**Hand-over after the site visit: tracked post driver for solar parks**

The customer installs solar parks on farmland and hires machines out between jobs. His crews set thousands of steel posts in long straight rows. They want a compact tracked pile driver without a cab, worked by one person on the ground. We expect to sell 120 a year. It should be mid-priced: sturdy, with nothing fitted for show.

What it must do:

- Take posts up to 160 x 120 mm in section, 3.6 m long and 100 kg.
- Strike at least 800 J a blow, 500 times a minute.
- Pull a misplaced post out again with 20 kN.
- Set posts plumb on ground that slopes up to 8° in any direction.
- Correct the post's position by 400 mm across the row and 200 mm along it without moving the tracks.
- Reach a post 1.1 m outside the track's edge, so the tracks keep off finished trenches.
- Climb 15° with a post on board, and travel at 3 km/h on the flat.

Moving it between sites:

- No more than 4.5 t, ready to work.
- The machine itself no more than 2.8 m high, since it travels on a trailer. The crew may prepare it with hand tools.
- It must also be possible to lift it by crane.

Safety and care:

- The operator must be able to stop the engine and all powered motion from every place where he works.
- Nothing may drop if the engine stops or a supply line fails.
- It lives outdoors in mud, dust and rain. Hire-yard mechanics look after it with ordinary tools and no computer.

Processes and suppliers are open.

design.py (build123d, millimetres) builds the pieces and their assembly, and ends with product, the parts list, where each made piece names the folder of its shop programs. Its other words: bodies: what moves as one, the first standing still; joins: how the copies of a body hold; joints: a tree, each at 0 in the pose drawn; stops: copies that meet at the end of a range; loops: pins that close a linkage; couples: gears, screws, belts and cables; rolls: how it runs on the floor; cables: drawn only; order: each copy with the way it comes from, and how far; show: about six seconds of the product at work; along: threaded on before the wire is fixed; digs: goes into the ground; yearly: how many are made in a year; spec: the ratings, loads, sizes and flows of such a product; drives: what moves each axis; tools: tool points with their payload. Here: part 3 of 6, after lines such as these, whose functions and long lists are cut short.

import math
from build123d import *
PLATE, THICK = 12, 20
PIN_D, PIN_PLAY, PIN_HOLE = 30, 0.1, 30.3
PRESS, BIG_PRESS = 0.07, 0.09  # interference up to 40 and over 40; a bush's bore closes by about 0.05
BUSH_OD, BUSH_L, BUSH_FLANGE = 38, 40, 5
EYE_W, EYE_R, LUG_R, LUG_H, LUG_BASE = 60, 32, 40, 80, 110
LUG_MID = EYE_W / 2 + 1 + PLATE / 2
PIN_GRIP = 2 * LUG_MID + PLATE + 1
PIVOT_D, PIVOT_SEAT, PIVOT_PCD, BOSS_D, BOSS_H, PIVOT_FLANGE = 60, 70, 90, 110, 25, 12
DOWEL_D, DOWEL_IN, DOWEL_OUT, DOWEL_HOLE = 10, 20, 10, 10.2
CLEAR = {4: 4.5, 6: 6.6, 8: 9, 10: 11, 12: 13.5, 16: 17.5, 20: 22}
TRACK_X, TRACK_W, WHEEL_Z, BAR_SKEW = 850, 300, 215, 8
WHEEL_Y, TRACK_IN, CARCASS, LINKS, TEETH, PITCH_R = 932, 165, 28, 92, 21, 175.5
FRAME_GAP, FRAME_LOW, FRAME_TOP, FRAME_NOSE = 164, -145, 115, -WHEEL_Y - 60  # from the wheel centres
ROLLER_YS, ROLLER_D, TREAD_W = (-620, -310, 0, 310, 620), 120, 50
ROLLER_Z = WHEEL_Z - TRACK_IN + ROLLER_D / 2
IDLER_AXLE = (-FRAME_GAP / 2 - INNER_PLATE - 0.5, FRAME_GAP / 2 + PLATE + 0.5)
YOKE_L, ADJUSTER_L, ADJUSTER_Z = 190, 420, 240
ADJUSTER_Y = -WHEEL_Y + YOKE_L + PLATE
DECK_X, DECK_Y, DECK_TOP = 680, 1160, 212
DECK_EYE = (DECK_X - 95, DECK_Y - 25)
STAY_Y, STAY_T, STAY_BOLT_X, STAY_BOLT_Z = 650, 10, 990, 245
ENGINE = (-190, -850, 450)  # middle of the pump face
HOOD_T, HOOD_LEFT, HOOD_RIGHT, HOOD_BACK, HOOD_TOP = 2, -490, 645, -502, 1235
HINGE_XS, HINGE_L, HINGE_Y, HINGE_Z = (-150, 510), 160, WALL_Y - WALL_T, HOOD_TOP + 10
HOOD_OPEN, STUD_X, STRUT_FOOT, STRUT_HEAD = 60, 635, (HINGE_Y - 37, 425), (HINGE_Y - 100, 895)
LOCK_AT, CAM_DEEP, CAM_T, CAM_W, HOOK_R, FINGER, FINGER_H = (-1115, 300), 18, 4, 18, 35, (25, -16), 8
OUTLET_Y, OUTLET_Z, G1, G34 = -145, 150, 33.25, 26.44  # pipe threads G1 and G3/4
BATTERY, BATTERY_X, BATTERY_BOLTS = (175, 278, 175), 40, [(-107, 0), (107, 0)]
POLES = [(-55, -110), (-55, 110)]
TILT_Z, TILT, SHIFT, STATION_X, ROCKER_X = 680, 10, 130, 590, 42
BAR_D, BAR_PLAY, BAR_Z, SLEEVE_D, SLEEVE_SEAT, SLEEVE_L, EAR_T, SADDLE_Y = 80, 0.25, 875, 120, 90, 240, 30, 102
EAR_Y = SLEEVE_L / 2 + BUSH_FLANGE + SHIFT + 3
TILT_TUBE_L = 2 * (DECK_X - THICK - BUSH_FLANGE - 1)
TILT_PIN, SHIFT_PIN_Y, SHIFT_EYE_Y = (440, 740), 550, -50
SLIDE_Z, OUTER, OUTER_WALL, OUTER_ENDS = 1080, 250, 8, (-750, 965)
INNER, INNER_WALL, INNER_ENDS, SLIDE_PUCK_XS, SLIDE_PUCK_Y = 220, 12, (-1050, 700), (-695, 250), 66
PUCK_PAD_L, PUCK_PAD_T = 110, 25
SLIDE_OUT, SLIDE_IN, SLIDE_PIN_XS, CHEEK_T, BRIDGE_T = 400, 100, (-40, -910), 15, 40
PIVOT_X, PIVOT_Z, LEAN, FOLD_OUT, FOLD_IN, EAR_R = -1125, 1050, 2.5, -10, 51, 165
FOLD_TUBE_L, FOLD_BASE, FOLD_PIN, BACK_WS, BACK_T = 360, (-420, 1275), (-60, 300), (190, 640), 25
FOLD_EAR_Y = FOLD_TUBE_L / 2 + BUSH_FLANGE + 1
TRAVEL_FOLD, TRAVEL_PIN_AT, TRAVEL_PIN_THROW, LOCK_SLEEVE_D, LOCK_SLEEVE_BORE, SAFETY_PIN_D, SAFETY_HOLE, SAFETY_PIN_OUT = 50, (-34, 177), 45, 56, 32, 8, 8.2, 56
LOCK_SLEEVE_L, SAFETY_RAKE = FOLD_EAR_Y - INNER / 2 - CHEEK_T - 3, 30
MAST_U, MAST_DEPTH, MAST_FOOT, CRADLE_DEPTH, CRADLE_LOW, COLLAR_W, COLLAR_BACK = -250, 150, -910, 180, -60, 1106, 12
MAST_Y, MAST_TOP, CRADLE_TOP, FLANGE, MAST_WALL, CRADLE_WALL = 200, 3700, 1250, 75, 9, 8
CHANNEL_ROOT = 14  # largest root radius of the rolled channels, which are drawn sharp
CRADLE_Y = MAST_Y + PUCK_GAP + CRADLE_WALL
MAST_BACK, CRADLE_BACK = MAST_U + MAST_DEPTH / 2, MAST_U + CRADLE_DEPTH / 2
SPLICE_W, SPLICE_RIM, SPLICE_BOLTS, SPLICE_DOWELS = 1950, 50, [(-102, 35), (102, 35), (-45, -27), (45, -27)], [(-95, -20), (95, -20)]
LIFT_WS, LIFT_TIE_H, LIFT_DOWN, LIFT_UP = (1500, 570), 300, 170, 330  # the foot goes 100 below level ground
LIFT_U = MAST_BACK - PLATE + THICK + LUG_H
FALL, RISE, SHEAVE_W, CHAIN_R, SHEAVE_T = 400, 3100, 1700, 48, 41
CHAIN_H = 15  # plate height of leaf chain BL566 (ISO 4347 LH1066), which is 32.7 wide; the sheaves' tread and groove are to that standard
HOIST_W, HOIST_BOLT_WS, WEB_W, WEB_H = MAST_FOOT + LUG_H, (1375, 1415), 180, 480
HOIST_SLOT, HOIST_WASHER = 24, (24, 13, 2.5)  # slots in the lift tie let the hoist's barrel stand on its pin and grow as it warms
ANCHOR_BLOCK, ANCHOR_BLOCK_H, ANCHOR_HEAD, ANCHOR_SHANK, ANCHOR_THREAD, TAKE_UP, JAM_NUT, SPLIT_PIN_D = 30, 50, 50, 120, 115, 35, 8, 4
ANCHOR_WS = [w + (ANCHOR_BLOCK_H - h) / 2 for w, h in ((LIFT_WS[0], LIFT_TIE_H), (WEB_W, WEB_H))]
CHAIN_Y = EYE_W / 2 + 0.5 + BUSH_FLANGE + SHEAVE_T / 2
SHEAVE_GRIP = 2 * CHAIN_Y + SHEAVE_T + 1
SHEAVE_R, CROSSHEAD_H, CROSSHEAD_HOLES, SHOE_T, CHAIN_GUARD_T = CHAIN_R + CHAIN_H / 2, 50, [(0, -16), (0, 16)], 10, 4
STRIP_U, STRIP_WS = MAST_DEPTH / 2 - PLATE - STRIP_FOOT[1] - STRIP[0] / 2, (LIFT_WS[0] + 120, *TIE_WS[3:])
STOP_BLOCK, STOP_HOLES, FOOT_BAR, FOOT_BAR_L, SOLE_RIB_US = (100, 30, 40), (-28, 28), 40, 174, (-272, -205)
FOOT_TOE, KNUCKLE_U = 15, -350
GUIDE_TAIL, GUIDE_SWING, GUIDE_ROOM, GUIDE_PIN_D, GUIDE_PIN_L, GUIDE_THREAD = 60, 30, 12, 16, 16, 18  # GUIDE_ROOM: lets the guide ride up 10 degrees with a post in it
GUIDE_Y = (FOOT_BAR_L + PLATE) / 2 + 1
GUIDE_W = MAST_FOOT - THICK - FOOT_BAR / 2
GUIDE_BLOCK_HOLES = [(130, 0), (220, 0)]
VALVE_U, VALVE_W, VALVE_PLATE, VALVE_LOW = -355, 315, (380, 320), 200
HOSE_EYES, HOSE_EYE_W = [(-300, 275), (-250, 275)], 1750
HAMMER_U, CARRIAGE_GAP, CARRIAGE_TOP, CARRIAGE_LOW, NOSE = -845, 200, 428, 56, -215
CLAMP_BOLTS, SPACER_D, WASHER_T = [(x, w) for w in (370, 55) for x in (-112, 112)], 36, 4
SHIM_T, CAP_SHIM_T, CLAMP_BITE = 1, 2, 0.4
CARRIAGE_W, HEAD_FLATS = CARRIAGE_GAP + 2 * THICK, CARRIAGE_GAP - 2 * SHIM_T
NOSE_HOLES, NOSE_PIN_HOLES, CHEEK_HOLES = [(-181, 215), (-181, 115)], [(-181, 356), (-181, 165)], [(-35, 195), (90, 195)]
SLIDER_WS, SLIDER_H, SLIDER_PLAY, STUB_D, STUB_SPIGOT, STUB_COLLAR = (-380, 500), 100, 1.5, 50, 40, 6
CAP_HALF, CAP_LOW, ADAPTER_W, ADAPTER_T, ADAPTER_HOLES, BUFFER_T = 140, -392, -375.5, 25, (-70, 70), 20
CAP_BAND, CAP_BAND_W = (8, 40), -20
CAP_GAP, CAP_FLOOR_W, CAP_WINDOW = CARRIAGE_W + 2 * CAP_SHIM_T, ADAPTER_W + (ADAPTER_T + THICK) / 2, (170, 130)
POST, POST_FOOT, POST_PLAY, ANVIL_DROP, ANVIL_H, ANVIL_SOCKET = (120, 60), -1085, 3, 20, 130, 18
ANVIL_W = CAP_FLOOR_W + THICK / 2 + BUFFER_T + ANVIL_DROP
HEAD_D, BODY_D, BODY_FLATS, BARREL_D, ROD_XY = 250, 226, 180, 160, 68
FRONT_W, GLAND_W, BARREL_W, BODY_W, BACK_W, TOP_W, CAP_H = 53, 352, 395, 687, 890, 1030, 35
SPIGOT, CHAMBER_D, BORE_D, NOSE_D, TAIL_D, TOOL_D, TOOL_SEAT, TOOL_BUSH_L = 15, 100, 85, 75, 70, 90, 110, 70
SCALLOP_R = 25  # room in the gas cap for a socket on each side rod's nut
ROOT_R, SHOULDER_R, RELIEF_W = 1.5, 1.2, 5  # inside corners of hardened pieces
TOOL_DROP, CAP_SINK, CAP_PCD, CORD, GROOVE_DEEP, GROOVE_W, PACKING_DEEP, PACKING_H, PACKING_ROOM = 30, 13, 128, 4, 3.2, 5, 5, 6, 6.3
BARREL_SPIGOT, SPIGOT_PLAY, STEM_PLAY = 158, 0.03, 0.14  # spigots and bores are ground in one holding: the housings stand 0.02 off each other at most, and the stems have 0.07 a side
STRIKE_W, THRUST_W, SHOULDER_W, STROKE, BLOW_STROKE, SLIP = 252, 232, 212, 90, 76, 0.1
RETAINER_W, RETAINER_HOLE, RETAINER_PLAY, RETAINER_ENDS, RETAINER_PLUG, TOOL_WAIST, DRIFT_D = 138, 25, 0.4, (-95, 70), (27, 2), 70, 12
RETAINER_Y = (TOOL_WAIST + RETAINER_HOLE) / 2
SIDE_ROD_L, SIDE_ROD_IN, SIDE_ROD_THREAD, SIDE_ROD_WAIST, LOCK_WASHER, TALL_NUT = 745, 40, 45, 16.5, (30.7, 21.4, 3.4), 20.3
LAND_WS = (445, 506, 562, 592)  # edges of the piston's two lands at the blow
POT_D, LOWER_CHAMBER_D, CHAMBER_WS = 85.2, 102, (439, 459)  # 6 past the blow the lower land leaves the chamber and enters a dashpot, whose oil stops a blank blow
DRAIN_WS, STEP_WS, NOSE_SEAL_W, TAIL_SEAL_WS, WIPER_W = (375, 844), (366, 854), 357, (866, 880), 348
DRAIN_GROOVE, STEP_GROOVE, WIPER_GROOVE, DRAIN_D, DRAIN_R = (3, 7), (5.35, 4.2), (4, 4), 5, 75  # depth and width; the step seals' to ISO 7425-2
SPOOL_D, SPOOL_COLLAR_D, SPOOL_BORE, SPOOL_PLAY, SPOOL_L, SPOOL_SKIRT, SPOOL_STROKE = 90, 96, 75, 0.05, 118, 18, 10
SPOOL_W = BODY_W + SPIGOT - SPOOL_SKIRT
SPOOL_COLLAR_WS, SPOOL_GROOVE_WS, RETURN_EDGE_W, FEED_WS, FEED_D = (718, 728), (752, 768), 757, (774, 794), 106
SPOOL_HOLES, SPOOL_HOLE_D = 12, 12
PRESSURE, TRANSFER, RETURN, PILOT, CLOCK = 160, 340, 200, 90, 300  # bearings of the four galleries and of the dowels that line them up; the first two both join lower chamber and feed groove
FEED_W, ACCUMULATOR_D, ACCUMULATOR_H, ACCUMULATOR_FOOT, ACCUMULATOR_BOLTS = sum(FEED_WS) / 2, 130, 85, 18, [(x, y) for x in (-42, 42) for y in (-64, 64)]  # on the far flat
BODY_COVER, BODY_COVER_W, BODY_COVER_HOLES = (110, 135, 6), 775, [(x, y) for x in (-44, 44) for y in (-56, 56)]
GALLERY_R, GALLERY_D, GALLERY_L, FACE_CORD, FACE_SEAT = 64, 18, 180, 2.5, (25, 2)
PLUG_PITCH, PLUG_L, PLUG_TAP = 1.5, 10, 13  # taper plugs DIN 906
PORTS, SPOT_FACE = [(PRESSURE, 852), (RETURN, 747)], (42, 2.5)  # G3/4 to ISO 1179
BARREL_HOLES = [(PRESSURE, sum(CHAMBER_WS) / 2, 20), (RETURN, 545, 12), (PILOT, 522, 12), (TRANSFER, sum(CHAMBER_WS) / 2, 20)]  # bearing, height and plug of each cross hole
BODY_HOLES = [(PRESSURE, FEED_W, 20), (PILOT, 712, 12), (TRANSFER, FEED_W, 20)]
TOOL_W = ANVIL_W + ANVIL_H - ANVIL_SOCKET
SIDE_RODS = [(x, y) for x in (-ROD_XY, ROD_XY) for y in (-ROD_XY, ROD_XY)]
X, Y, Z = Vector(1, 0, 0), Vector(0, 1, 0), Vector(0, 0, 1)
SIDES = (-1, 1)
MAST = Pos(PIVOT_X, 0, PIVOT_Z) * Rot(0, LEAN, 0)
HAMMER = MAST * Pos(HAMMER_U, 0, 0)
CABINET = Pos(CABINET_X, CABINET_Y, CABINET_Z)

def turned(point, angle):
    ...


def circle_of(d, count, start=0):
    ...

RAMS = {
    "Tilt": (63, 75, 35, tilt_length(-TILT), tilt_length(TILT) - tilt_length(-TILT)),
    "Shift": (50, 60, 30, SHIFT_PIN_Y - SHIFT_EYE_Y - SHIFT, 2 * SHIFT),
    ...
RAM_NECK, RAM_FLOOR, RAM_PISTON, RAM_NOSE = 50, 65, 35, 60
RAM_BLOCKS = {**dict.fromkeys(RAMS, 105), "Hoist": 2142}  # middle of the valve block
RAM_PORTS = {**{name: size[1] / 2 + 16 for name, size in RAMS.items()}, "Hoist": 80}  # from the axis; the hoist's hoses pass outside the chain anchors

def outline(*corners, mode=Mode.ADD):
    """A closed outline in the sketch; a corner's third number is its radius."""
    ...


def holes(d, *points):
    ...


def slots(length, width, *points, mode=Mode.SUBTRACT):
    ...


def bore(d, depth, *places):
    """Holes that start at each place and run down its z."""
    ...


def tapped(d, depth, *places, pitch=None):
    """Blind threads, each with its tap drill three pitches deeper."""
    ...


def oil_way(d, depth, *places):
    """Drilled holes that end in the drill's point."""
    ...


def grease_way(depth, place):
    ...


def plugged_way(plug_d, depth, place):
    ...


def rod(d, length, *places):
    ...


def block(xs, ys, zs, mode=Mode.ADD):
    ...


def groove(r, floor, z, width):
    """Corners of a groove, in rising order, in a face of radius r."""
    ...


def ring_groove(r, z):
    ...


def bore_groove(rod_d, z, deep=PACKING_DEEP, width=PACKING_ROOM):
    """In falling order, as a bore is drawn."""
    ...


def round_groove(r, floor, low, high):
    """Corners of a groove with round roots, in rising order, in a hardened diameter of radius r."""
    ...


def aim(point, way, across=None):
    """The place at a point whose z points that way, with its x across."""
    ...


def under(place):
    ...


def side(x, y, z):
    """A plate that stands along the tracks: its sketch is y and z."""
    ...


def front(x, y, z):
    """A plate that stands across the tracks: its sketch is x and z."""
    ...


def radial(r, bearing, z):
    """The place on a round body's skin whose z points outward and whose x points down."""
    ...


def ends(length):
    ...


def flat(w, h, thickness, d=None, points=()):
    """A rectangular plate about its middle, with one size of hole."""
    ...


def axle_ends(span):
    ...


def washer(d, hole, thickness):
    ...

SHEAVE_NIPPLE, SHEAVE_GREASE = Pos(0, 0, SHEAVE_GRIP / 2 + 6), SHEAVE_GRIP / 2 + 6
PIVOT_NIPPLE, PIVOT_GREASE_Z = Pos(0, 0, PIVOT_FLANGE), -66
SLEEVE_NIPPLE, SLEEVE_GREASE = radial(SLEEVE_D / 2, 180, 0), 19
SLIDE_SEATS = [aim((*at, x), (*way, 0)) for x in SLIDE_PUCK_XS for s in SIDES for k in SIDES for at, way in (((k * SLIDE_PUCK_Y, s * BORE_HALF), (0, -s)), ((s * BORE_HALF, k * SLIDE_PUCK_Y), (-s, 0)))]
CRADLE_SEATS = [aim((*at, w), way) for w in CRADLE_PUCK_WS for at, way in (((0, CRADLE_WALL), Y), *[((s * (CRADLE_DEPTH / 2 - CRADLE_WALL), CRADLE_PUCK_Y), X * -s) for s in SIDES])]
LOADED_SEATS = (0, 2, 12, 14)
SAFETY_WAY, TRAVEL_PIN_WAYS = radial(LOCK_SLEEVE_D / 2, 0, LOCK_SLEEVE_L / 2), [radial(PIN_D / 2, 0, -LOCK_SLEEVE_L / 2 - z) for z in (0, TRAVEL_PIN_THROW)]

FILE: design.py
def make_lift_tie():
    with BuildPart() as tie:
        with BuildSketch():
            Rectangle(2 * (MAST_Y - FLANGE), LIFT_TIE_H)
            with Locations(*[(0, w - LIFT_WS[0]) for w in HOIST_BOLT_WS]):
                SlotOverall(HOIST_SLOT, CLEAR[12], rotation=90, mode=Mode.SUBTRACT)
        extrude(amount=THICK / 2, both=True)
        bore(CLEAR[10], THICK, (0, STRIP_WS[0] - LIFT_WS[0], THICK / 2))
    return tie.part


def make_hose_guide():
    (u0, y), (u1, _) = HOSE_EYES
    with BuildPart() as guide:
        with BuildSketch():
            outline((u0 - 25, MAST_Y), (u1 + 40, MAST_Y), (u1 + 30, y + 32, 20), (u0 - 30, y + 32, 20))
            holes(34, *HOSE_EYES)
        extrude(amount=PLATE / 2, both=True)
    return guide.part


def foot_plate(thickness):
    """Its toe carries the knuckle, and passes between the cradle's channels."""
    with BuildPart() as plate:
        with BuildSketch():
            Rectangle(MAST_DEPTH, 2 * MAST_Y)
            with Locations((-MAST_DEPTH / 2, 0)):
                Rectangle(2 * FOOT_TOE, 2 * (GUIDE_Y + PLATE))
        extrude(amount=thickness / 2, both=True)
    return plate.part


def make_mast_foot():
    return foot_plate(THICK)


def make_mast_sole():  # is set on the ground before a post is drawn
    return foot_plate(PLATE)


def make_sole_rib():  # two make a box of foot and sole under the hoist
    return flat(THICK, FOOT_BAR, 2 * MAST_Y)


def make_foot_bar():
    """The knuckle that the post guide hinges on."""
    with BuildPart() as bar:
        Box(FOOT_BAR, FOOT_BAR, FOOT_BAR_L)
        tapped(12, 24, *ends(FOOT_BAR_L))
    return bar.part


def make_bottom_stop():
    return flat(*STOP_BLOCK)


def make_top_stop():
    with BuildPart() as stop:
        Box(*STOP_BLOCK)
        bore(12, STOP_BLOCK[1], *[aim((u, STOP_BLOCK[1] / 2, 0), Y) for u in STOP_HOLES])
    return stop.part


def make_anchor_block():
    return flat(ANCHOR_BLOCK, ANCHOR_BLOCK, ANCHOR_BLOCK_H, CLEAR[16], [(0, 0)])


SPLIT_PIN_WAY = radial(8, 90, 7 - ANCHOR_SHANK)


def make_chain_anchor():  # at the carriage its nut takes up wear and evens the two chains; jam nuts lock it, and a split pin keeps them on
    with BuildPart() as anchor:
        block((-13, 13), (-16, 16), (0, ANCHOR_HEAD))
        for ys in ((-12.6, -7.4), (-2.6, 2.6), (7.4, 12.6)):
            block((-13, 13), ys, (ANCHOR_HEAD - 24, ANCHOR_HEAD), Mode.SUBTRACT)
        rod(16, ANCHOR_SHANK, (0, 0, -ANCHOR_SHANK))
        bore(SPLIT_PIN_D, 16, SPLIT_PIN_WAY)
    return anchor.part


def make_split_pin():  # with its legs spread under an M16 shank
    eye = aim((0, SPLIT_PIN_D / 2, 3.7), Y)
    with BuildPart() as pin:
        rod(SPLIT_PIN_D - 0.3, 18, (0, 0, -17))
        rod(7.4, SPLIT_PIN_D, under(eye))
        bore(3.6, SPLIT_PIN_D, eye)
        block((-2, 2), (-12, 12), (-18, -16))
    return pin.part


def make_sheave():
    h, seat, tread = SHEAVE_T / 2, BUSH_OD / 2, CHAIN_R - CHAIN_H / 2
    half = [(seat, h - 1), (seat + 1, h), (SHEAVE_R, h), (SHEAVE_R, h - 3), (tread, h - 3)]
    with BuildPart() as sheave:
        with BuildSketch(Plane.XZ):
            outline(*half, *[(r, -z) for r, z in reversed(half)])
        revolve(axis=Axis.Z)
    return sheave.part


def guide_arm(tip):
    """The tail bears up under the mast foot and holds the guide level. Ground that meets the guide only swings it up, until the tail's slope lies on the sole."""
    h = FOOT_BAR / 2
    heel = h * math.tan(math.radians(GUIDE_SWING / 2))
    rise = (GUIDE_TAIL - heel) * math.tan(math.radians(GUIDE_SWING))
    with BuildPart() as arm:
        with BuildSketch():
            outline((tip, -h), (KNUCKLE_U + heel, -h), (KNUCKLE_U + GUIDE_TAIL, rise - h), (KNUCKLE_U + GUIDE_TAIL, h), (tip, h))
            holes(GUIDE_PIN_D + 0.3, (KNUCKLE_U, 0))
        extrude(amount=PLATE / 2, both=True)
    return arm.part


def make_guide_bolt():
    """About its shoulder."""
    with BuildPart() as bolt:
        add(stud(12, GUIDE_THREAD))
        rod(GUIDE_PIN_D, GUIDE_PIN_L, (0, 0, 0))
        rod(24, 11, (0, 0, GUIDE_PIN_L))
        with BuildSketch(Plane.XY.offset(GUIDE_PIN_L + 11)):
            RegularPolygon(4, 6, major_radius=False)
        extrude(amount=-6, mode=Mode.SUBTRACT)
    return bolt.part


def make_near_guide_arm():
    return guide_arm(HAMMER_U + 105)


def make_far_guide_arm():
    return guide_arm(HAMMER_U - 120)


def make_guide_jaw():
    """About the post; the slot opens toward the hood end, so that tracking away clears it. The guide is changed for each post section."""
    u, y, edge = POST[0] / 2 + POST_PLAY, POST[1] / 2 + POST_PLAY, GUIDE_Y
    with BuildPart() as jaw:
        with BuildSketch():
            outline((-120, edge), (-120, 0, 20), (-u - GUIDE_ROOM, -y, 10), (-u - GUIDE_ROOM, y), (u, y), (u, -y - 10), (105, -edge), (330, -edge), (330, edge))
            holes(12, *GUIDE_BLOCK_HOLES)
        extrude(amount=PLATE / 2, both=True)
    return jaw.part


def make_guide_block():
    u = POST[0] / 2 + POST_PLAY
    with BuildPart() as shoe:
        with BuildSketch():
            outline((u, -35), (u + 35, -70), (265, -70, 10), (265, 70, 10), (u, 70))
            slots(40, CLEAR[12], *GUIDE_BLOCK_HOLES)
        extrude(amount=PLATE / 2, both=True)
    return shoe.part


# Carriage, about the hammer's axis

def make_carriage_plate():
    mast, tail = MAST_U - HAMMER_U, SLIDER_WS[0] - SLIDER_H / 2  # the tail runs down inside the rail to the lower slider
    with BuildPart() as plate:
        with BuildSketch():
            outline((NOSE, CARRIAGE_TOP, 25), (NOSE, 85), (-155, 0), (-118, 0), (-118, -100), (118, -100), (118, 0), (CAP_HALF, 0), (CAP_HALF, CARRIAGE_LOW, 45), (mast - 90, CARRIAGE_LOW, 70),
                    (mast - 90, -66), (mast - 70, -86), (mast - 50, tail), (mast + 50, tail), (mast + 50, 560), (mast - 60, 560), (mast - 105, CARRIAGE_TOP))
            holes(CLEAR[20], *CLAMP_BOLTS)
            holes(34, *NOSE_HOLES)
            holes(16, *NOSE_PIN_HOLES, *CHEEK_HOLES)
            holes(STUB_SPIGOT + 1, *[(mast, w) for w in SLIDER_WS])
        extrude(amount=THICK / 2, both=True)
    return plate.part


def make_nose_plate():
    """Doubles the holes that the pulling chain is shackled to."""
    with BuildPart() as plate:
        with BuildSketch():
            outline((NOSE, CARRIAGE_TOP, 25), (NOSE, 85), (-155, 0), (-148, 0), (-148, CARRIAGE_TOP))
            holes(34, *NOSE_HOLES)
            holes(16, *NOSE_PIN_HOLES)
        extrude(amount=PLATE / 2, both=True)
    return plate.part


def make_carriage_web():
    return flat(CARRIAGE_GAP, WEB_H, PLATE)


SLIDER_T, SLIDER_CHAMFER = MAST_Y - MAST_WALL - CARRIAGE_W / 2 - STUB_COLLAR - SLIDER_PLAY / 2, CHANNEL_ROOT  # the chamfers clear the rail's roots


def make_slider_stub():
    r, spigot, length = (STUB_D + 0.1) / 2, STUB_SPIGOT / 2, SLIDER_T - 2
    with BuildPart() as stub:
        with BuildSketch(Plane.XZ):
            outline((0, 4 - THICK), (spigot - 2, 4 - THICK), (spigot, 6 - THICK), (spigot, 0), (34, 0), (34, STUB_COLLAR), (r, STUB_COLLAR), (r, length - 2), (r - 2, length), (0, length))
        revolve(axis=Axis.Z)
    return stub.part


def make_slider():  # the rail's web keeps it on its stub
    u = (MAST_DEPTH - SLIDER_PLAY) / 2 - MAST_WALL
    with BuildPart() as slider:
        with BuildSketch() as face:
            Rectangle(2 * u, SLIDER_H)
            chamfer(face.vertices(), 4)
            holes(STUB_D, (0, 0))
        extrude(amount=SLIDER_T)
        with BuildSketch(Plane.XZ):
            for s in SIDES:
                outline((s * u, SLIDER_T - SLIDER_CHAMFER), (s * u, SLIDER_T), (s * (u - SLIDER_CHAMFER), SLIDER_T))
        extrude(amount=SLIDER_H / 2, both=True, mode=Mode.SUBTRACT)
    return slider.part


def make_spacer():  # shorter than the front head is wide: the plates grip the head with 190 kN before they meet it
    with BuildPart() as spacer:
        with BuildSketch():
            Circle(SPACER_D / 2)
            holes(CLEAR[20], (0, 0))
        extrude(amount=(HEAD_FLATS - CLAMP_BITE) / 2, both=True)
    return spacer.part


def make_clamp_washer():
    return washer(56, 21, WASHER_T)


def make_clamp_shim():  # picked from 0.5 to 2 to fill the gap that welding leaves
    (u, top), (_, low) = CLAMP_BOLTS[1], CLAMP_BOLTS[-1]
    with BuildPart() as shim:
        with BuildSketch():
            with Locations((0, (top + low) / 2)):
                RectangleRounded(2 * u + 44, top - low + 44, 20)
            holes(20.5, *CLAMP_BOLTS)
        extrude(amount=SHIM_T / 2, both=True)
    return shim.part


def make_cap_shim():  # picked from 1 to 3 likewise
    return washer(56, 21, CAP_SHIM_T)


def make_cap_plate():
    (x, w), edge = CLAMP_BOLTS[-1], CAP_HALF + 6
    half = [(edge, CAP_LOW), (edge, w + 34, 32), (x - 28, w + 34, 25), (x - 55, w - 28, 20)]
    with BuildPart() as plate:
        with BuildSketch():
            outline(*half, *[(-u, *rest) for u, *rest in reversed(half)])
            with Locations((-edge, CAP_LOW + 24)):  # eye for a tag line
                Circle(28)
            with Locations((0, -165)):
                RectangleRounded(64, 220, 8, mode=Mode.SUBTRACT)
            holes(CLEAR[20], *CLAMP_BOLTS[2:])
            holes(16, (-edge - 9, CAP_LOW + 24))
            holes(CLEAR[12], *[(u, ADAPTER_W) for u in ADAPTER_HOLES])
        extrude(amount=PLATE / 2, both=True)
    return plate.part


def make_cap_end():
    return flat(CAP_GAP, -CAP_LOW - 2, THICK)


def make_cap_band():
    return flat(*CAP_BAND, 2 * CAP_HALF)


CAP_ROOM = (CAP_GAP - 3, CAP_GAP - 0.6)
POST_WINDOW = (POST[0] + 2 * POST_PLAY, POST[1] + 2 * POST_PLAY)


def make_cap_floor():  # welded in under the buffer, so that the adapter's bolts take no blow
    with BuildPart() as floor:
        with BuildSketch():
            Rectangle(CAP_GAP, CAP_GAP)
            RectangleRounded(*CAP_WINDOW, 10, mode=Mode.SUBTRACT)
        extrude(amount=THICK / 2, both=True)
    return floor.part


def make_post_adapter():
    """Changed for each post section, up to 160 x 120."""
    with BuildPart() as adapter:
        with BuildSketch():
            Rectangle(*CAP_ROOM)
            RectangleRounded(*POST_WINDOW, 6, mode=Mode.SUBTRACT)
        extrude(amount=ADAPTER_T / 2, both=True)
        tapped(12, 24, *[aim((u, s * CAP_ROOM[1] / 2, 0), Y * s) for u in ADAPTER_HOLES for s in SIDES])
    return adapter.part


def make_buffer():
    with BuildPart() as buffer:
        with BuildSketch():
            RectangleRounded(CAP_ROOM[0], CAP_ROOM[1] - 1, 10)
            RectangleRounded(*CAP_WINDOW, 10, mode=Mode.SUBTRACT)
        extrude(amount=BUFFER_T / 2, both=True)
    return buffer.part


def make_anvil():
    r, socket = CAP_GAP / 2 - 1, TOOL_D / 2 + 1
    with BuildPart() as anvil:
        with BuildSketch(Plane.XZ):
            outline((0, 0), (r - 3, 0), (r, 3), (r, 90), (r - 40, ANVIL_H), (socket + 2, ANVIL_H), (socket, ANVIL_H - 2), (socket, ANVIL_H - ANVIL_SOCKET), (0, ANVIL_H - ANVIL_SOCKET))
        revolve(axis=Axis.Z)
    return anvil.part


def make_post():
    length = ANVIL_W - POST_FOOT
    with BuildPart() as post:
        with BuildSketch(Plane.XY):
            RectangleRounded(*POST, 6)
            RectangleRounded(POST[0] - 6, POST[1] - 6, 3, mode=Mode.SUBTRACT)
            with Locations((0, POST[1] / 2)):
                Rectangle(POST[0] - 36, 10, mode=Mode.SUBTRACT)
        extrude(amount=length)
        with BuildSketch(Plane.XZ):
            with Locations(*[(x, z) for x in (-24, 24) for z in (240, 295, 350, 520, 585, 650)]):
                SlotOverall(26, 12, rotation=90)
        extrude(amount=POST[1], mode=Mode.SUBTRACT)
    return post.part


# Hammer: each part stands on its lower face

HEAD_NIPPLE, HEAD_GREASE = radial(HEAD_D / 2, 180, 125), 76
RETAINER_WAYS, RETAINER_TAP = [aim((-HEAD_D / 2, s * RETAINER_Y, RETAINER_W - FRONT_W), -X) for s in SIDES], 30


def make_front_head():
    h, seat, neck, thrust = GLAND_W - FRONT_W, TOOL_SEAT / 2, CLAMP_BOLTS[1][0] - SPACER_D / 2 - 1, THRUST_W - FRONT_W
    step = CLAMP_BOLTS[-1][1] + SPACER_D / 2 - FRONT_W
    with BuildPart() as head:
        with BuildSketch(Plane.XZ):
            outline((seat + 1, 0), (neck - 1, 0), (neck, 1), (neck, step), (HEAD_D / 2, step), (HEAD_D / 2, h), (seat + 1, h), (seat, h - 1), (seat, thrust), (50, thrust), (50, TOOL_BUSH_L), (seat, TOOL_BUSH_L), (seat, 1))
        revolve(axis=Axis.Z)
        for s in SIDES:  # flats for the carriage plates
            block((-HEAD_D, HEAD_D), sorted((s * HEAD_FLATS / 2, s * HEAD_D)), (0, h), Mode.SUBTRACT)
        oil_way(RETAINER_HOLE, HEAD_D / 2 + RETAINER_ENDS[1], *RETAINER_WAYS)
        bore(RETAINER_PLUG[0], RETAINER_TAP, *RETAINER_WAYS)
        bore(DRIFT_D, HEAD_D, *RETAINER_WAYS)
        tapped(20, 44, *[(x, y, h) for x, y in SIDE_RODS])
        grease_way(HEAD_GREASE, HEAD_NIPPLE)
    return head.part


def hammer_bush(bore_d, nose=0):
    """The nose reaches down past the shoulder that the bush sits on."""
    r, out, neck = bore_d / 2, (TOOL_SEAT + BIG_PRESS) / 2, TOOL_D / 2 + 4.5
    foot = [(neck - 1, -nose), (neck, 1 - nose), (neck, 0, SHOULDER_R)] if nose else []
    with BuildPart() as bush:
        with BuildSketch(Plane.XZ):
            outline((r + 1, -nose), *foot, (out - 1, 0), (out, 1), (out, TOOL_BUSH_L - 1), (out - 1, TOOL_BUSH_L), (r + 1, TOOL_BUSH_L), (r, TOOL_BUSH_L - 1), (r, 1 - nose))
        revolve(axis=Axis.Z)
    return bush.part


def make_tool_bush():
    return hammer_bush(TOOL_D + 1)


def make_thrust_bush():
    return hammer_bush(NOSE_D + 1, THRUST_W - SHOULDER_W)


WAIST_ENDS = (RETAINER_W - TOOL_W - 1, RETAINER_W - TOOL_W + TOOL_DROP)


def turned_tool():
    r, stem, shoulder, top = TOOL_D / 2, NOSE_D / 2, SHOULDER_W - TOOL_W, STRIKE_W - TOOL_W
    with BuildPart() as tool:
        with BuildSketch(Plane.XZ):
            outline((0, 0), (r - 3, 0), (r, 3), (r, shoulder), (stem, shoulder, SHOULDER_R), (stem, top - 2), (stem - 2, top), (0, top))
        revolve(axis=Axis.Z)
    return tool.part


def make_tool():
    """Anvil and buffer stop it 10 before the end of its waist reaches the retaining pins."""
    with BuildPart() as tool:
        add(turned_tool())
        with BuildSketch(Plane.XZ):
            with Locations((RETAINER_Y, sum(WAIST_ENDS) / 2)):
                SlotCenterToCenter(WAIST_ENDS[1] - WAIST_ENDS[0], RETAINER_HOLE, rotation=90)
        revolve(axis=Axis.Z, mode=Mode.SUBTRACT)
    return tool.part


def make_retaining_pin():  # lies across the tool's waist, borne at both ends; with its plug out, it is drifted out from the mast's side
    with BuildPart() as pin:
        rod(RETAINER_HOLE - RETAINER_PLAY, RETAINER_ENDS[1] - RETAINER_ENDS[0], (0, 0, RETAINER_ENDS[0]))
        chamfer(pin.edges().filter_by(GeomType.CIRCLE), 1)
    return pin.part


GLAND_LOW = THRUST_W + TOOL_BUSH_L
GLAND_GALLERY = (10, BARREL_W - DRAIN_WS[0] + 5)


def gallery(bearing, z, r=GALLERY_R):
    return Pos(*turned((r, 0), bearing), z)


def drain_way(skin_d, gallery_r, rod_d, z):
    """The mouth of the cross hole from a drain groove to the return, and the depths of its plugged and its narrow part."""
    return radial(skin_d / 2, RETURN, z), skin_d / 2 - gallery_r + 6, (skin_d - rod_d) / 2


GLAND_DRAIN, BODY_DRAIN = drain_way(BARREL_D, GALLERY_R, NOSE_D, DRAIN_WS[0] - GLAND_LOW), drain_way(BODY_D, DRAIN_R, TAIL_D, DRAIN_WS[1] - BODY_W)


def drain(mouth, wide, narrow):
    oil_way(12 - PLUG_PITCH, wide, mouth)
    bore(12, PLUG_TAP, mouth)
    bore(DRAIN_D, narrow, mouth)


def make_gland():
    r, low, high, spigot = (NOSE_D + STEM_PLAY) / 2, GLAND_W - GLAND_LOW, BARREL_W - GLAND_LOW, (CHAMBER_D - SPIGOT_PLAY) / 2
    seat, top, lip = (TOOL_SEAT - SLIP) / 2, high + SPIGOT, WIPER_W - GLAND_LOW - 5
    grooves = [(DRAIN_WS[0], *DRAIN_GROOVE), (STEP_WS[0], *STEP_GROOVE), (NOSE_SEAL_W,), (WIPER_W, *WIPER_GROOVE)]
    with BuildPart() as gland:
        with BuildSketch(Plane.XZ):
            outline((r + 2, 0), (seat - 1, 0), (seat, 1), (seat, low), (BARREL_D / 2, low), (BARREL_D / 2, high), (spigot, high), *ring_groove(spigot, high + SPIGOT / 2), (spigot, top - 1), (spigot - 1, top),
                    (r + 1, top), (r, top - 1), *[corner for w, *size in grooves for corner in bore_groove(NOSE_D, w - GLAND_LOW, *size)], (r, lip), (r + 2, lip))
        revolve(axis=Axis.Z)
        oil_way(*GLAND_GALLERY, gallery(RETURN, high))
        bore(*FACE_SEAT, gallery(RETURN, high))
        drain(*GLAND_DRAIN)
        oil_way(DOWEL_HOLE, DOWEL_OUT + 2, gallery(CLOCK, high))
    return gland.part


BARREL_L = BODY_W + SPIGOT - BARREL_W
BARREL_DOWELS = [under(gallery(CLOCK, 0)), gallery(CLOCK, BARREL_L)]


def make_hammer_barrel():
    r, out, top, chamber, pot = BORE_D / 2, BARREL_D / 2, BARREL_L, LOWER_CHAMBER_D / 2, POT_D / 2
    recess, spigot, shoulder = CHAMBER_D / 2, (BARREL_SPIGOT - SPIGOT_PLAY) / 2, BARREL_L - SPIGOT - 2
    floor, (mouth, roof) = SPIGOT + 0.5, [w - BARREL_W for w in CHAMBER_WS]
    with BuildPart() as barrel:
        with BuildSketch(Plane.XZ):
            outline((recess + 1, 0), (out, 0), (out, shoulder), (spigot, shoulder), *ring_groove(spigot, top - SPIGOT / 2), (spigot, top - 1), (spigot - 1, top), (r + 1, top), (r, top - 1),
                    (r, roof), (chamber, roof), (chamber, mouth), (pot, mouth), (pot, floor), (recess, floor), (recess, 1))
        revolve(axis=Axis.Z)
        for bearing, w, plug_d in BARREL_HOLES:  # ways to the lower chamber, the piston's waist and the pilot edge
            oil_way(GALLERY_D, GALLERY_L, gallery(bearing, top))
            plugged_way(plug_d, out - r + 2, radial(out, bearing, w - BARREL_W))
        for bearing in (PRESSURE, TRANSFER):
            plugged_way(20, top - GALLERY_L, under(gallery(bearing, 0)))
        oil_way(GALLERY_D, top - GALLERY_L + 2, under(gallery(RETURN, 0)))  # from the gland's drain
        bore(DOWEL_D, DOWEL_IN + 1, *BARREL_DOWELS)
    return barrel.part


BODY_GALLERIES = [(bearing, w + GALLERY_D / 2 - BODY_W - SPIGOT) for bearing, w, *_ in (*PORTS, *BODY_HOLES[1:])]  # bearing and depth

PORT_REACH, BODY_HOLE_SKIN, BODY_HOLE_REACH = (GALLERY_R, SPOOL_D / 2), (BODY_D / 2, BODY_FLATS / 2, BODY_D / 2), (FEED_D / 2 - 2, SPOOL_D / 2, FEED_D / 2 - 2)
FAR_FLAT, NEAR_FLAT, ACCUMULATOR_WAY = aim((0, BODY_FLATS / 2, FEED_W - BODY_W), Y), front(0, -BODY_FLATS / 2, BODY_COVER_W - BODY_W), (BODY_FLATS - FEED_D) / 2 + 2
BODY_THREADS = [(12, 20, [FAR_FLAT * Pos(*point) for point in ACCUMULATOR_BOLTS]), (6, 12, [NEAR_FLAT * Pos(*point) for point in BODY_COVER_HOLES])]
PORT_FACES = [radial(BODY_D / 2 - SPOT_FACE[1], bearing, w - BODY_W) for bearing, w in PORTS]
TAIL_GALLERY, TAIL_GALLERY_L = gallery(RETURN, BACK_W - BODY_W, DRAIN_R), BACK_W - PORTS[1][1]  # from the tail's drain to the return port


def make_valve_body():
    r, out, h, recess = (TAIL_D + STEM_PLAY) / 2, BODY_D / 2, BACK_W - BODY_W, BARREL_SPIGOT / 2
    spigot, top, seat, collar = (CHAMBER_D - SLIP) / 2, h + SPIGOT, SPOOL_D / 2, SPOOL_COLLAR_D / 2
    roof, edge = SPOOL_W + SPOOL_L + SPOOL_STROKE - BODY_W, RETURN_EDGE_W - BODY_W
    feed = groove(seat, FEED_D / 2, FEED_W - BODY_W, FEED_WS[1] - FEED_WS[0])
    grooves = [*[(w,) for w in reversed(TAIL_SEAL_WS)], (STEP_WS[1], *STEP_GROOVE), (DRAIN_WS[1], *DRAIN_GROOVE)]
    with BuildPart() as body:
        with BuildSketch(Plane.XZ):
            outline((recess + 1, 0), (out - 2, 0), (out, 2), (out, h), (spigot, h), *ring_groove(spigot, h + SPIGOT / 2), (spigot, top - 1), (spigot - 1, top), (r, top),
                    *[corner for w, *size in grooves for corner in bore_groove(TAIL_D, w - BODY_W, *size)], (r, roof + 1), (r + 1, roof), (seat, roof), *reversed(feed), (seat, edge),
                    (collar, edge), (collar, SPIGOT), (recess, SPIGOT), (recess, 1))
        revolve(axis=Axis.Z)
        bore(CLEAR[20], h, *[(x, y, h) for x, y in SIDE_RODS])
        for s in SIDES:
            block((-out, out), sorted((s * BODY_FLATS / 2, s * BODY_D)), (0, h), Mode.SUBTRACT)
        for face, reach in zip(PORT_FACES, PORT_REACH):  # ports, their sealing faces and their oil ways
            bore(SPOT_FACE[0], 2 * SPOT_FACE[1], under(face))
            tapped(G34, 18, face, pitch=1.9)
            oil_way(GALLERY_D, out - SPOT_FACE[1] - reach, face)
        bore(GALLERY_D, ACCUMULATOR_WAY, FAR_FLAT)
        for d, depth, places in BODY_THREADS:
            tapped(d, depth, *places)
        plugged_way(20, TAIL_GALLERY_L, TAIL_GALLERY)
        drain(*BODY_DRAIN)
        oil_way(DOWEL_HOLE, DOWEL_OUT + 2, under(gallery(CLOCK, SPIGOT)))
        for bearing, depth in BODY_GALLERIES:
            oil_way(GALLERY_D, depth, under(gallery(bearing, SPIGOT)))
        for (bearing, w, plug_d), skin, reach in zip(BODY_HOLES, BODY_HOLE_SKIN, BODY_HOLE_REACH):  # the return gallery has no ring: it drains the face
            plugged_way(plug_d, skin - reach, radial(skin, bearing, w - BODY_W))
            bore(*FACE_SEAT, under(gallery(bearing, SPIGOT)))
    return body.part


def make_accumulator():  # feeds the down stroke, which draws 5 L/s against the pump's 1.5
    u, v = ACCUMULATOR_BOLTS[-1]
    with BuildPart() as accumulator:
        with BuildSketch(Plane.XZ):
            outline((0, 0), (ACCUMULATOR_D / 2, 0), (ACCUMULATOR_D / 2, ACCUMULATOR_H, 30), (0, ACCUMULATOR_H))
        revolve(axis=Axis.Z)
        with BuildSketch():
            with Locations((-u, 0), (u, 0)):
                SlotCenterToCenter(2 * v, 28, rotation=90)
            holes(CLEAR[12], *ACCUMULATOR_BOLTS)
        extrude(amount=ACCUMULATOR_FOOT)
        rod(22, 8, (0, 0, ACCUMULATOR_H))  # cap of the charging valve
        bore(GALLERY_D, 12, under(Pos()))
        bore(*FACE_SEAT, under(Pos()))
    return accumulator.part


def make_body_cover():
    with BuildPart() as cover:
        with BuildSketch():
            RectangleRounded(*BODY_COVER[:2], 6)
            holes(CLEAR[6], *BODY_COVER_HOLES)
        extrude(amount=BODY_COVER[2])
    return cover.part


SPOOL_FITS = (BORE_D - SLIP, SPOOL_COLLAR_D - SPOOL_PLAY, SPOOL_D - SPOOL_PLAY)


def make_distributor():
    """Its skirt runs in the barrel, its collar and top in the valve body; the groove joins the holes to return or pressure."""
    r, stop, (skirt, collar, out) = SPOOL_BORE / 2, SPOOL_D / 2, [d / 2 for d in SPOOL_FITS]
    (low, high), (first, last) = [w - SPOOL_W for w in SPOOL_COLLAR_WS], [w - SPOOL_W for w in SPOOL_GROOVE_WS]
    with BuildPart() as spool:
        with BuildSketch(Plane.XZ):
            outline((r, 0), (skirt - 1, 0), (skirt, 1), *round_groove(skirt, skirt - 2, SPOOL_SKIRT - RELIEF_W, SPOOL_SKIRT)[:3], (stop, SPOOL_SKIRT), (stop, low, SHOULDER_R), (collar, low), (collar, high),
                    *round_groove(out, out - 2, high, high + RELIEF_W)[1:], *round_groove(out, out - 3, first, last), (out, SPOOL_L - 1), (out - 1, SPOOL_L), (r, SPOOL_L))
        revolve(axis=Axis.Z)
        bore(SPOOL_HOLE_D, 12, *[radial(out, 360 * k / SPOOL_HOLES, (first + last) / 2) for k in range(SPOOL_HOLES)])
    return spool.part


def make_piston():
    """The lands seal by their gap; each has a relief for the grinding wheel."""
    nose, land, tail, top = NOSE_D / 2, (BORE_D - SLIP) / 2, TAIL_D / 2, TOP_W - SPIGOT - STROKE - STRIKE_W
    low, *waist, high = [w - STRIKE_W for w in LAND_WS]
    with BuildPart() as piston:
        with BuildSketch(Plane.XZ):
            outline((0, 0), (nose - 2, 0), (nose, 2), *round_groove(nose, nose - 2, low - RELIEF_W, low)[:3], (land, low), *round_groove(land, nose + 0.5, *waist),
                    (land, high), *round_groove(tail, tail - 2, high, high + RELIEF_W)[1:], (tail, top - 2), (tail - 2, top), (0, top))
        revolve(axis=Axis.Z)
    return piston.part


def make_back_head():
    r, out, h = CHAMBER_D / 2, HEAD_D / 2, TOP_W - BACK_W
    with BuildPart() as head:
        with BuildSketch(Plane.XZ):
            outline((r + 1, 0), (out - 3, 0), (out, 3), (out, h - 6), (out - 6, h), (r + 1, h), (r, h - 1), (r, 1))
        revolve(axis=Axis.Z)
        bore(CLEAR[20], h, *[(x, y, h) for x, y in SIDE_RODS])
        tapped(12, 24, *[(x, y, h) for x, y in circle_of(CAP_PCD, 4)])
    return head.part


def make_gas_cap():
    spigot, top = (CHAMBER_D - SLIP) / 2, SPIGOT + CAP_H
    with BuildPart() as cap:
        with BuildSketch(Plane.XZ):
            outline((6, 0), (spigot - 1, 0), (spigot, 1), *ring_groove(spigot, SPIGOT / 2), (spigot, SPIGOT), (78, SPIGOT), (78, top - 2), (76, top), (20, top), (20, top - 20), (6, top - 20))
        revolve(axis=Axis.Z)
        bore(CLEAR[12], CAP_H, *[(x, y, top) for x, y in circle_of(CAP_PCD, 4)])
        bore(20, CAP_SINK, *[(x, y, top) for x, y in circle_of(CAP_PCD, 4)])
        bore(2 * SCALLOP_R, CAP_H, *[(x, y, top) for x, y in SIDE_RODS])
    return cap.part


def make_side_rod():  # each is tightened to 140 kN, against 58 kN of oil on all four
    with BuildPart() as tie:
        rod(SIDE_ROD_WAIST, SIDE_ROD_L, (0, 0, 0))
        rod(20, SIDE_ROD_THREAD, (0, 0, 0), (0, 0, SIDE_ROD_L - SIDE_ROD_THREAD))
    return tie.part


def make_gas_valve():
    with BuildPart() as valve:
        add(hex_bolt(12, 16))
        rod(10, 18, (0, 0, 0))
    return valve.part


def make_port_elbow():
    with BuildPart() as elbow:
        rod(G34, 16, (0, 0, -16))
        with BuildSketch():
            RegularPolygon(19, 6)
        extrude(amount=12)
        rod(30, 30, (0, 0, 12))
        with Locations((0, 0, 42)):
            Sphere(21)
        rod(32, 58, aim((0, 0, 42), X))
        with BuildSketch(Plane(aim((36, 0, 42), X))):  # swivel nut
            RegularPolygon(18, 6, major_radius=False)
        extrude(amount=18)
    return elbow.part


# Cylinders: the barrel stands on its eye, the rod hangs from its own; both eyes lie along y

def ram_barrel(name):
    bore_d, outside, rod_d, closed, stroke = RAMS[name]
    top = closed - RAM_NOSE
    with BuildPart() as barrel:
        rod(2 * EYE_R, EYE_W, aim((0, -EYE_W / 2, 0), Y))
        block((-22, 22), (-22, 22), (0, RAM_NECK))
        rod(outside, top - RAM_NECK, (0, 0, RAM_NECK))
        block((0, RAM_PORTS[name] + 14), (-26, 26), (RAM_BLOCKS[name] - 32, RAM_BLOCKS[name] + 32))  # valve with two ports G3/8
        rod(24, outside / 2 + 20, aim((0, 0, RAM_NECK + 40), X), aim((0, 0, top - 30), X))
        rod(12, top - RAM_NECK - 70, (outside / 2 + 10, 0, RAM_NECK + 40))  # feed pipe
        if name == "Hoist":  # pad that steadies the barrel on the mast
            pad, (low, high) = MAST_BACK - PLATE - MAST_U, [w - HOIST_W for w in HOIST_BOLT_WS]
            block((-22, 22), (0, pad), (low - 18, high + 18))
            tapped(12, 20, aim((0, pad, low), Y), aim((0, pad, high), Y))
        bore(PIN_D, EYE_W, aim((0, EYE_W / 2, 0), Y))
        bore(bore_d, stroke + RAM_PISTON, (0, 0, RAM_FLOOR + RAM_PISTON + stroke))
        bore(rod_d + 0.1, top - RAM_FLOOR, (0, 0, top))
    return barrel.part


def ram_rod(name):
    bore_d, _, rod_d, closed, _ = RAMS[name]
    with BuildPart() as ram:
        rod(2 * EYE_R, EYE_W, aim((0, -EYE_W / 2, 0), Y))
        rod(rod_d, closed - RAM_FLOOR, (0, 0, RAM_FLOOR - closed))
        rod(bore_d - 0.1, RAM_PISTON, (0, 0, RAM_FLOOR - closed))
        if name == "Hoist":  # head that carries guide shoe and chain guard
            block((-EYE_R, EYE_R), (-EYE_W / 2, EYE_W / 2), (0, CROSSHEAD_H))
            tapped(10, 20, *[(x, y, CROSSHEAD_H) for x, y in CROSSHEAD_HOLES])
        bore(PIN_D, EYE_W, aim((0, EYE_W / 2, 0), Y))
    return ram.part


# Standard parts

HEX = {6: (10, 4, 5.2), 8: (13, 5.3, 6.8), 10: (16, 6.4, 8.4), 12: (18, 7.5, 10.8), 16: (24, 10, 14.8), 20: (30, 12.5, 18)}  # across flats, head, nut


def hex_bolt(d, length):
    with BuildPart() as bolt:
        with BuildSketch():
            RegularPolygon(HEX[d][0] / 2, 6, major_radius=False)
        extrude(amount=HEX[d][1])
        rod(d, length, (0, 0, -length))
    return bolt.part


def cap_screw(d, length):
    head, key = {6: (10, 5), 12: (18, 10)}[d]
    with BuildPart() as screw:
        rod(head, d, (0, 0, 0))
        rod(d, length, (0, 0, -length))
        with BuildSketch(Plane.XY.offset(d)):
            RegularPolygon(key / 2, 6, major_radius=False)
        extrude(amount=-d / 2, mode=Mode.SUBTRACT)
    return screw.part


def pan_screw(d, length):
    with BuildPart() as screw:
        with BuildSketch(Plane.XZ):
            outline((0, -length), (d / 2, -length), (d / 2, 0), (d, 0), (d, 1.4), (0.6 * d, 3.1), (0, 3.1))
        revolve(axis=Axis.Z)
    return screw.part


def nut(d, flats=None, height=None):
    with BuildPart() as hexagon:
        with BuildSketch():
            RegularPolygon((flats or HEX[d][0]) / 2, 6, major_radius=False)
            holes(d, (0, 0))
        extrude(amount=height or HEX[d][2])
    return hexagon.part


def stud(d, length):
    with BuildPart() as shank:
        rod(d, length, (0, 0, -length))
    return shank.part


def dowel(d, length):
    with BuildPart() as pin:
        rod(d, length, (0, 0, 0))
        chamfer(pin.edges().filter_by(GeomType.CIRCLE), d / 10)
    return pin.part


def lock_nut(d):
    flats, _, height = HEX[d]
    with BuildPart() as locking:
        add(nut(d))
        with BuildSketch(Plane.XY.offset(height)):
            Circle(0.47 * flats)
            holes(d, (0, 0))
        extrude(amount=0.3 * d)
    return locking.part


def taper_plug(d):
    with BuildPart() as plug:
        add(stud(d, PLUG_L))
        with BuildSketch():
            RegularPolygon(d / 4, 6, major_radius=False)
        extrude(amount=-PLUG_L / 2, mode=Mode.SUBTRACT)
    return plug.part


def o_ring(inside, cord=CORD):
    with BuildPart() as ring:
        Torus((inside + cord) / 2, cord / 2)
    return ring.part


def u_packing(rod_d):
    """About the middle of its groove, on whose wall its heel stands; the lips point up, and are drawn free."""
    r, out, heel, lip = rod_d / 2, rod_d / 2 + PACKING_DEEP, -PACKING_ROOM / 2, PACKING_H - PACKING_ROOM / 2
    with BuildPart() as packing:
        with BuildSketch(Plane.XZ):
            outline((r + 0.1, heel), (out, heel), (out + 0.4, lip), (out - 1.2, lip), ((r + out) / 2, (heel + lip) / 2), (r + 1.2, lip), (r - 0.4, lip))
        revolve(axis=Axis.Z)
    return packing.part


def lip_ring(rod_d, deep, width):
    """A step seal or a wiper, about the middle of its groove; the lip is at the upper edge, and is drawn free."""
    r, out, h = rod_d / 2, rod_d / 2 + deep, width / 2
    with BuildPart() as ring:
        with BuildSketch(Plane.XZ):
            outline((r + 0.4, -h), (out + 0.2, -h), (out + 0.2, h - 0.2), (r + 1, h - 0.2), (r - 0.3, h - 1))
        revolve(axis=Axis.Z)
    return ring.part


def e_clip():
    with BuildPart() as clip:
        with BuildSketch():
            Circle(6)
            holes(6, (0, 0))
            outline((0, -2.6), (7, -2.6), (7, 2.6), (0, 2.6), mode=Mode.SUBTRACT)
        extrude(amount=0.7)
    return clip.part


# Places

def on(place, x=0, y=0, z=0):
    return (place * Pos(x, y, z)).position


def at(place, points, z=0):
    return [place * Pos(x, y, z) for x, y in points]


def ram_places(base, tip, pin):
    way = (tip - base).normalized()
    barrel = aim(base, way, pin.cross(way))
    return barrel, barrel * Pos(0, 0, (tip - base).length)


def lugs(point, pin, up):
    return [aim(point + pin * (s * LUG_MID), pin, up.cross(pin)) for s in SIDES]


U, W = on(MAST, 1) - on(MAST), on(MAST, z=1) - on(MAST)
SLIDE_PIN_Y = OUTER / 2 + LUG_H
EYES = {  # base pin, rod pin and the way the pins come from
    "Tilt": (Vector(0, TILT_PIN[0], DECK_TOP + LUG_H), Vector(0, *TILT_PIN), -X),
    "Shift": (Vector(0, SHIFT_PIN_Y, BAR_Z), Vector(0, SHIFT_EYE_Y, BAR_Z), X),
    "Slide": (*[Vector(x, SLIDE_PIN_Y, SLIDE_Z) for x in SLIDE_PIN_XS], Z),
    "Fold": (Vector(FOLD_BASE[0], 0, FOLD_BASE[1]), on(MAST, FOLD_PIN[0], 0, FOLD_PIN[1]), Y),
    "Lift": (*[on(MAST, LIFT_U, 0, w) for w in LIFT_WS], -Y),
    "Hoist": (on(MAST, MAST_U, 0, HOIST_W), on(MAST, MAST_U, 0, SHEAVE_W), -U),
}
RAM_PLACES = {name: ram_places(base, tip, pin * (-1 if name in ("Shift", "Slide", "Hoist") else 1)) for name, (base, tip, pin) in EYES.items()}
PINS = [aim(point, pin) for base, tip, pin in EYES.values() for point in (base, tip)][:-1]
SHEAVE_PIN = aim(EYES["Hoist"][1], -Y)
LUGS = [*lugs(EYES["Shift"][1], X, -Z), *lugs(EYES["Slide"][0], Z, Y), *lugs(EYES["Slide"][1], Z, Y),
        *lugs(EYES["Fold"][0], Y, -X), *lugs(EYES["Lift"][0], Y, U), *lugs(EYES["Hoist"][0], U, W)]
DECK_LUG = front(-DECK_EYE[0], DECK_EYE[1], DECK_TOP)  # the machine is slung from this, the near tie down and the rest head's end lugs
ROLLERS = [side(s * TRACK_X, y, ROLLER_Z) for s in SIDES for y in ROLLER_YS]
IDLERS = [side(s * TRACK_X, -WHEEL_Y, WHEEL_Z) for s in SIDES]
IDLER_AXLES = [aim((s * TRACK_X, -WHEEL_Y, WHEEL_Z), X * s) for s in SIDES]
ROLLER_ENDS = [aim((s * TRACK_X, y, ROLLER_Z), X * s) for s in SIDES for y in ROLLER_YS]
DRIVES = [aim((s * (TRACK_X - FRAME_GAP / 2), WHEEL_Y, WHEEL_Z), X * s) for s in SIDES]
ADJUSTERS = [aim((s * TRACK_X, ADJUSTER_Y, ADJUSTER_Z), Y, X * s) for s in SIDES]
STAYS = [Pos(s * TRACK_X, k * STAY_Y, 0) * Rot(0, 0, 90 - 90 * s) for s in SIDES for k in SIDES]
BUSHES = [under(SHEAVE_PIN * end) for end in ends(2 * CHAIN_Y - SHEAVE_T)]
HOIST_SEATS = [MAST * side(MAST_BACK - PLATE + THICK, 0, w) for w in HOIST_BOLT_WS]
CROSSHEAD_TOP = MAST * Pos(MAST_U, 0, SHEAVE_W + CROSSHEAD_H)
KEEPERS = [*[p * ends(PIN_GRIP)[0] for p in PINS], SHEAVE_PIN * ends(SHEAVE_GRIP)[0], *[p * end for p in IDLER_AXLES for end in axle_ends(IDLER_AXLE)]]
TILT_AXIS, FOLD_AXIS = side(0, 0, TILT_Z), MAST * aim((0, 0, 0), Y)
PIVOTS = [*[TILT_AXIS * end for end in ends(2 * DECK_X)], *[FOLD_AXIS * end for end in ends(2 * (FOLD_EAR_Y + THICK))]]
TUBE_ENDS = [*[TILT_AXIS * end for end in ends(TILT_TUBE_L)], *[FOLD_AXIS * end for end in ends(FOLD_TUBE_L)]]
BARS = [aim((s * STATION_X, 0, BAR_Z), Y) for s in SIDES]
BAR_ENDS = [p * end for p in BARS for end in ends(2 * (EAR_Y + EAR_T))]
SLIDE = side(0, 0, SLIDE_Z)
LOCK_SLEEVES = [MAST * Rot(0, angle - LEAN, 0) * aim((TRAVEL_PIN_AT[0], y, TRAVEL_PIN_AT[1]), Y, Z) * Rot(0, 0, SAFETY_RAKE) for angle, y in ((TRAVEL_FOLD, INNER / 2 + CHEEK_T), (LEAN, FOLD_EAR_Y + THICK))]
SAFETY_PIN = LOCK_SLEEVES[1] * SAFETY_WAY
CHANNELS = [MAST * Pos(MAST_U, s * CRADLE_Y, 0) * Rot(0, 0, 90 + 90 * s) for s in SIDES]
RAILS = [MAST * Pos(MAST_U, s * MAST_Y, 0) * Rot(0, 0, 90 + 90 * s) for s in SIDES]
SPLICES = [p * Pos(0, 0, SPLICE_W) for p in RAILS]
PUCKS = [*[SLIDE * seat for k, seat in enumerate(SLIDE_SEATS) if k not in LOADED_SEATS], *[p * seat for p in CHANNELS for seat in CRADLE_SEATS]]
LONG_PUCKS = [SLIDE * SLIDE_SEATS[k] for k in LOADED_SEATS]
PUCK_WALLS = [OUTER_WALL] * (len(SLIDE_SEATS) - len(LONG_PUCKS)) + [CRADLE_WALL] * 2 * len(CRADLE_SEATS) + [OUTER_WALL + PUCK_PAD_T] * len(LONG_PUCKS)
ANCHORS = [MAST * Pos(MAST_U + k * CHAIN_R, s * CHAIN_Y, w) for k, w in zip((1, -1), ANCHOR_WS) for s in SIDES]
ANCHOR_BOLTS = [p * Pos(0, 0, ANCHOR_BLOCK_H / 2 + out) for p, out in zip(ANCHORS, (0, 0, TAKE_UP, TAKE_UP))]
ANCHOR_NUTS = [p * ends(ANCHOR_BLOCK_H)[0] for p in ANCHORS]
KNUCKLE, JAW = MAST * aim((KNUCKLE_U, 0, GUIDE_W), Y), HAMMER * Pos(0, 0, GUIDE_W + FOOT_BAR / 2)
STUBS = [MAST * aim((MAST_U, s * CARRIAGE_W / 2, w), Y * s) for s in SIDES for w in SLIDER_WS]
CLAMPS = [[HAMMER * aim((x, s * y, w), Y * s) for (x, w), y in zip(CLAMP_BOLTS, [CARRIAGE_W / 2] * 2 + [CAP_GAP / 2 + PLATE] * 2)] for s in SIDES]
HEAD, GLAND, BARREL, BODY = [HAMMER * Pos(0, 0, w) for w in (FRONT_W, GLAND_LOW, BARREL_W, BODY_W)]
ELBOWS = [BODY * face for face in PORT_FACES]
NIPPLES = [*[p * Pos(0, 0, BOSS_H) * PIVOT_NIPPLE for p in PIVOTS], *[p * SLEEVE_NIPPLE for p in BARS], HEAD * HEAD_NIPPLE, SHEAVE_PIN * SHEAVE_NIPPLE]
CROSS_HOLES = [(HAMMER * radial(skin + 1, bearing, w), plug_d) for (bearing, w, plug_d), skin in zip(BARREL_HOLES + BODY_HOLES, (*[BARREL_D / 2] * len(BARREL_HOLES), *BODY_HOLE_SKIN))]
OIL_PLUGS = [*[place for place, plug_d in CROSS_HOLES if plug_d == 12], GLAND * GLAND_DRAIN[0] * Pos(0, 0, 1), BODY * BODY_DRAIN[0] * Pos(0, 0, 1)]
GALLERY_PLUGS = [*[HAMMER * under(gallery(bearing, BARREL_W + 0.5)) for bearing in (PRESSURE, TRANSFER)], *[place for place, plug_d in CROSS_HOLES if plug_d == 20], BODY * TAIL_GALLERY * Pos(0, 0, -0.5)]
LOCK = aim((HOOD_LEFT, *LOCK_AT), -X)
PLUS_POLE = CABINET * Pos(BATTERY_X + POLES[0][0], POLES[0][1], BATTERY[2])
VALVE = MAST * front(VALVE_U, -CRADLE_Y - PLATE, VALVE_W)
VALVE_TOP = MAST * Pos(VALVE_U, -CRADLE_Y - PLATE / 2, VALVE_LOW + VALVE_PLATE[1])
HINGES = [Pos(x, HINGE_Y, HINGE_Z) for x in HINGE_XS]
STUDS = [aim((STUD_X, *point), -X) for point in (STRUT_FOOT, STRUT_HEAD)]
STRUT = ram_places(*[on(stud_place, z=13.5) for stud_place in STUDS], X)
PUMP = aim(ENGINE, -X)
